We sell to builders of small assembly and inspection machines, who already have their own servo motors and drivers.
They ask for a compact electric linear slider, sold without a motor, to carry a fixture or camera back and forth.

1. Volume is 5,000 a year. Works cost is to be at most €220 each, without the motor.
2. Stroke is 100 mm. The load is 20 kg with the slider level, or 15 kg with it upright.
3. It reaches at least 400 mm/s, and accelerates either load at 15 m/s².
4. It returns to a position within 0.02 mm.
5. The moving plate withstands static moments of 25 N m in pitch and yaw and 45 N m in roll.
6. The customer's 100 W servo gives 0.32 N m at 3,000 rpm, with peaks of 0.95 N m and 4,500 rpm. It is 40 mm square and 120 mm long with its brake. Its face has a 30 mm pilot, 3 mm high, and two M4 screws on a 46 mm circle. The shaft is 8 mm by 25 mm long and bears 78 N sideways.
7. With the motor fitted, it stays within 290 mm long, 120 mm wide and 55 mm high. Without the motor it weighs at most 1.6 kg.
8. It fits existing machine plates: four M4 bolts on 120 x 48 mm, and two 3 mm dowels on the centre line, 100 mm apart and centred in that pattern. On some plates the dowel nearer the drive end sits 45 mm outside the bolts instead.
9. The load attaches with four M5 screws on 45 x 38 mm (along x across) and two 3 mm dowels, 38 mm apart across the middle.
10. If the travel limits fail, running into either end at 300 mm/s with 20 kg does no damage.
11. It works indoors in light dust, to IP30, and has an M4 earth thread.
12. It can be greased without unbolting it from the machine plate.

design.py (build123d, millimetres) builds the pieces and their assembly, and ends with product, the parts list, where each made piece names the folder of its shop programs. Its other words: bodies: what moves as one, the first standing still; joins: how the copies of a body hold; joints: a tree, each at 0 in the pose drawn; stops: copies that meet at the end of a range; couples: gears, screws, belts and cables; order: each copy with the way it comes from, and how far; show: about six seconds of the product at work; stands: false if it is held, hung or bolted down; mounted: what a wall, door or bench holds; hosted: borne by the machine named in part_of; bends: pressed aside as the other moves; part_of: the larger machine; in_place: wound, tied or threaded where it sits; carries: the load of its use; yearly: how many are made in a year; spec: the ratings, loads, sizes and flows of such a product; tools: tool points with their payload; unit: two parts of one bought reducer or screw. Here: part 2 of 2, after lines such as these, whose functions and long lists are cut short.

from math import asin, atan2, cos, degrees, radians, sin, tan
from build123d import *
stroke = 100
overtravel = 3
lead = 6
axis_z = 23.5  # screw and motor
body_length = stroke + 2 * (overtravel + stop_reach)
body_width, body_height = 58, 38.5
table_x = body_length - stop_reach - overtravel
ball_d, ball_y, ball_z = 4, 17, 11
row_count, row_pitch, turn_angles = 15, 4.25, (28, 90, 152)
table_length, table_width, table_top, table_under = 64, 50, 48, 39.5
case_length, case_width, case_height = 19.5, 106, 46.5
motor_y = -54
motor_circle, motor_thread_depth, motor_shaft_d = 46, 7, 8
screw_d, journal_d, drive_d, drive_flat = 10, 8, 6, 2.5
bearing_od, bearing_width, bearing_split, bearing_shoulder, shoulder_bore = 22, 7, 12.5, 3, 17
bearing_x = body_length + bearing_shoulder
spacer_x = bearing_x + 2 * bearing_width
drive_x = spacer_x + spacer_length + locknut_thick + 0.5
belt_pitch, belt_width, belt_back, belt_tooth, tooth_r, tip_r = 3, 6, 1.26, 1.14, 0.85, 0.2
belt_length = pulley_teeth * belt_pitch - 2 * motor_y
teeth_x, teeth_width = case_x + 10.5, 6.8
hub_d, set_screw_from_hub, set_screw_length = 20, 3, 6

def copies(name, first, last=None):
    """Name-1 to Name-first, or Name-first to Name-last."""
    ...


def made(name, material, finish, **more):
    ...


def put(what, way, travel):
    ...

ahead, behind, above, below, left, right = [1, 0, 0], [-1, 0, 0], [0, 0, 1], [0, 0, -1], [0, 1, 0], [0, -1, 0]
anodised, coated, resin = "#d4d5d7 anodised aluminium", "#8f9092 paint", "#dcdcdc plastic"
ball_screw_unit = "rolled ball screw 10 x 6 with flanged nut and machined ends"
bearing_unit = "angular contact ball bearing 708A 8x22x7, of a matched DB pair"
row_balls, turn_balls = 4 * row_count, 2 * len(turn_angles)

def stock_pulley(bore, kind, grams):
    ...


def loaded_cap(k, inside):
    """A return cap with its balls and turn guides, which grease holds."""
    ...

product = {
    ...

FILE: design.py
    "part_of": "servo axis of a machine, whose 100 W motor carries the motor pulley",
    "pieces": {
        **made("Body", "aluminium 6063-T6", anodised, set=True),
        **made("Body raceway", "bearing steel 100Cr6", "steel"),
        **made("Table", "aluminium 6063-T6", anodised, set=True),
        **made("Table raceway", "bearing steel 100Cr6", "steel"),
        **made("Table cover", "aluminium 6063-T6", anodised),
        **made("Return cap", "acetal (POM)", "black plastic"),
        **made("Return tube", "acetal (POM)", "black plastic"),
        **made("Turn guide", "acetal (POM)", "black plastic"),
        **made("Band guide", "acetal (POM)", resin),
        **made("Band holder", "acetal (POM)", resin),
        **made("Seal band", "stainless spring steel 301", "#8f9092 stainless steel", flexible=True),
        **made("Band clamp", "stainless steel 304", "stainless steel"),
        **made("End cap", "aluminium A380", coated),
        **made("Drive housing", "aluminium A380", coated),
        **made("Belt case", "aluminium A380", coated),
        **made("Belt cover", "aluminium 5052-H32", "#8f9092 anodised aluminium"),
        **made("Motor flange", "aluminium 6061-T6", "#a0a1a3 anodised aluminium"),
        **made("Bearing retainer", "aluminium 6061-T6", "aluminium"),
        **made("Spacer", "steel C45", "blackened steel"),
        **made("Bumper", "TPU", "black rubber"),
        "Screw pulley": stock_pulley(drive_d, "with two flanges", 16),
        "Motor pulley": stock_pulley(motor_shaft_d, "without flanges", 12),
        "Ball screw": {"bought": ball_screw_unit, "material": "steel", "finish": "steel", "grams": 138,
                       "threads": [{"male": True, "d": journal_d, "pitch": 1, "from": [0, 0, spacer_x + 0.5], "to": [0, 0, drive_x]}]},
        "Ball nut": {"bought": ball_screw_unit, "material": "steel", "finish": "steel", "grams": 68},
        "Bearing outer ring": {"bought": bearing_unit, "material": "steel", "finish": "steel", "grams": 8},
        "Bearing inner ring": {"bought": bearing_unit, "material": "steel", "finish": "steel", "grams": 4},
        "Tail bush": {"bought": "resin plain bush 6x8x4", "material": "acetal (POM)", "finish": "dark grey plastic", "grams": 0.1},
        "Belt": {"bought": f"toothed belt {belt_length}-3GT-{belt_width}, glass cord", "material": "rubber", "finish": "black rubber", "grams": 2.9},
        "Magnet strip": {"bought": "rubber magnet strip 2 x 1, cut to length", "material": "rubber", "finish": "black rubber", "grams": 1.5},
        "Slide tape": {"bought": "self-adhesive UHMW-PE slide tape 24 x 0.3, cut to length", "material": "UHMW-PE", "finish": "white plastic", "grams": 0.4},
        "Ball": {"bought": "BALL 4"},
        "Locknut": {"bought": "ISO4035 M8x1"},
        "Dowel": {"bought": "ISO2338 3x10"},
        "Set screw": {"bought": f"ISO4026 M3x{set_screw_length}"},
        "End cap screw": {"bought": "ISO7045 M3x14 8.8"},
        "Clamp screw": {"bought": "ISO7045 M3x6"},
        "Housing screw": {"bought": "ISO4762 M3x14"},
        "Retainer screw": {"bought": "ISO7380 M3x8"},
        "Case screw": {"bought": "ISO4762 M3x8"},
        "Return cap screw": {"bought": "ISO4762 M2.5x8"},
        "Nut screw": {"bought": "ISO4762 M3x12"},
        "Holder screw": {"bought": "ISO7045 M2.5x20"},
        "Flange screw": {"bought": "ISO7380 M3x10"},
        "Cover screw": {"bought": "ISO7380 M2.5x6"},
    },
    "bodies": {
        "frame": ["Body-1"],
        "table": ["Table-1", "Ball nut-1", "Band guide-1", "Table cover-1", "Slide tape-1", *copies("Nut screw", 2), *copies("Table raceway", 2), *copies("Ball", row_balls + 2 * turn_balls), *copies("Return cap", 2),
                  *copies("Return tube", 2), *copies("Turn guide", 4), *copies("Return cap screw", 4), *copies("Band holder", 2), *copies("Holder screw", 4)],
        "screw": ["Ball screw-1", "Spacer-1", "Locknut-1", "Screw pulley-1", *copies("Bearing inner ring", 2), *copies("Set screw", 2)],
        "motor pulley": ["Motor pulley-1", *copies("Set screw", 3, 4)],
    },
    # Every thread but the clamps', the holders' and the belt cover's is set with thread locker, which also secures the locknut; it is not listed
    "joins": [
        # The lips are extruded open, and rolled shut over the raceways
        *[[race, "Body-1", "crimp"] for race in copies("Body raceway", 2)],
        *[[race, "Table-1", "crimp"] for race in copies("Table raceway", 2)],
        *[[strip, "Body-1", "glue"] for strip in copies("Magnet strip", 2)],
        ["Slide tape-1", "Table cover-1", "glue"],
        *[[part, "End cap-1", "press"] for part in ("Tail bush-1", "Bumper-2", *copies("Dowel", 2))],
        *[[part, "Drive housing-1", "press"] for part in ("Bumper-1", *copies("Dowel", 3, 5))],
    ],
    "joints": [
        {"name": "table", "type": "slide", "on": "frame", "moves": "table", "at": [table_x, 0, ball_z], "axis": ahead, "range": [-stroke - overtravel, overtravel]},
        {"name": "screw", "type": "hinge", "on": "frame", "moves": "screw", "at": [bearing_x + bearing_width, 0, axis_z], "axis": ahead},
        {"name": "motor pulley", "type": "hinge", "on": "frame", "moves": "motor pulley", "at": [teeth_x, motor_y, axis_z], "axis": ahead, "hosted": True},
    ],
    "stops": [
        {"joint": "table", "at": overtravel, "between": ["Table-1", "Bumper-1"]},
        {"joint": "table", "at": -stroke - overtravel, "between": ["Ball nut-1", "Bumper-2"]},
    ],
    "couples": [
        {"follows": "screw", "drive": "table", "ratio": -360 / lead, "between": ["Ball screw-1", "Ball nut-1"], "unit": True},
        {"follows": "motor pulley", "drive": "screw", "between": ["Motor pulley-1", "Screw pulley-1"], "belt": "Belt-1"},
    ],
    "bends": [["Seal band-1", other] for other in ("Table-1", "Band guide-1", "Band holder-1", "Band holder-2")],
    "tools": [{"on": "Table-1", "at": [table_x, 0, table_top], "payload_kg": 20}],
    "carries": [{"on": ["Table-1"], "newtons": 200}],
    "stands": False,
    "mounted": ["Body-1"],
    "order": [
        {"put": ["Body-1"]},
        # Each raceway is laid into its open seat from the side, and the lips are rolled shut
        *[{"put": [race], "path": [[0, -s * ball_y, 0], [0, 0, body_height]]} for race, s in zip(copies("Body raceway", 2), (1, -1))],
        put(copies("Magnet strip", 2), above, 10),
        {"group": "carriage", "steps": [
            {"put": ["Table-1"]},
            put("Table raceway-1", left, 15),
            put("Table raceway-2", right, 15),
            put(copies("Return tube", 2), ahead, table_length + 5),
            loaded_cap(2, ahead),
            put("@return cap 2", behind, 30),
            put(copies("Return cap screw", 3, 4), behind, 20)]},
        # The empty carriage slides in on a shim. The balls are then fed into four closed channels, from which none can drop, and the second cap shuts them in.
        put("@carriage", ahead, table_length + 40),
        *[put([f"Ball-{row * row_count + n + 1}" for row in range(4)], ahead, table_length + 30) for n in range(row_count)],
        loaded_cap(1, behind),
        put("@return cap 1", ahead, 35),
        put(copies("Return cap screw", 2), ahead, 40),
        # With the table at mid-stroke, holders, cover and band come off again for greasing or a new band, and the guide stays shut
        put("Band guide-1", above, 15),
        put("Seal band-1", above, 15),
        {"group": "table cover", "steps": [{"put": ["Table cover-1"]}, put("Slide tape-1", below, 5)]},
        put("@table cover", behind, table_length + 5),
        put("Band holder-1", ahead, 15),
        put("Band holder-2", behind, 15),
        put(copies("Holder screw", 2), ahead, 25),
        put(copies("Holder screw", 3, 4), behind, 25),
        put(["Ball screw-1", "Ball nut-1"], behind, body_length + 45),
        {"group": "housing", "steps": [{"put": ["Drive housing-1"]}, put(copies("Dowel", 3, 4), behind, 12), put("Dowel-5", ahead, 12), put("Bumper-1", behind, 10)]},
        put("@housing", ahead, 70),
        put(copies("Housing screw", 4), ahead, 30),
        put(["Bearing outer ring-1", "Bearing inner ring-1"], ahead, 40),
        put(["Bearing outer ring-2", "Bearing inner ring-2"], ahead, 35),
        put("Spacer-1", ahead, 25),
        put("Locknut-1", ahead, 25),
        put("Bearing retainer-1", ahead, 25),
        put(copies("Retainer screw", 4), ahead, 15),
        # With the table at the drive end the bearings centre the nut, whose screws are driven through the body's open far end
        put(copies("Nut screw", 2), behind, table_x),
        {"group": "end cap", "steps": [{"put": ["End cap-1"]}, put("Tail bush-1", ahead, 10), put(copies("Dowel", 2), ahead, 12), put("Bumper-2", ahead, 10)]},
        put("@end cap", behind, 35),
        put(copies("End cap screw", 3), behind, 20),
        put(copies("Band clamp", 2), above, 15),
        put(copies("Clamp screw", 4), above, 15),
        put("Screw pulley-1", ahead, 20),
        put("Set screw-1", above, 25),
        put("Set screw-2", left, 30),
        put("Belt case-1", ahead, 25),
        put(copies("Case screw", 4), ahead, 25),
        {"group": "motor pulley", "steps": [{"put": ["Motor pulley-1"]}, put("Set screw-3", above, 10), put("Set screw-4", left, 10)]},
        put("Motor flange-1", behind, 15),
        put(copies("Flange screw", 4), ahead, 25),
        # The motor pulley comes in on the shaft of the user's motor, which is not drawn
        put("@motor pulley", behind, 30),
        {"put": ["Belt-1"], "in_place": "wound"},
        put("Belt cover-1", ahead, 10),
        put(copies("Cover screw", 4), ahead, 12),
    ],
    "show": [
        {"move": {"table": -stroke}, "seconds": 1.8},
        {"move": {"table": -stroke / 2}, "seconds": 1.2},
        {"move": {"table": -0.8 * stroke}, "seconds": 1},
        {"move": {"table": 0}, "seconds": 2},
    ],
    # Length: without the heads of the belt cover's screws. Loads: the rated torque of a 100 W servo, and its thrust.
    "spec": {
        "size": [270.5, case_width, table_top],
        "grams": 1430,
        "mates": [["Table-1", "M5"], ["Motor flange-1", "PCD 46"], ["End cap-1", "M4"]],
        "loads": [{"joint": "table", "newtons": 268}, {"joint": "motor pulley", "newton_metres": 0.32}],
    },
}
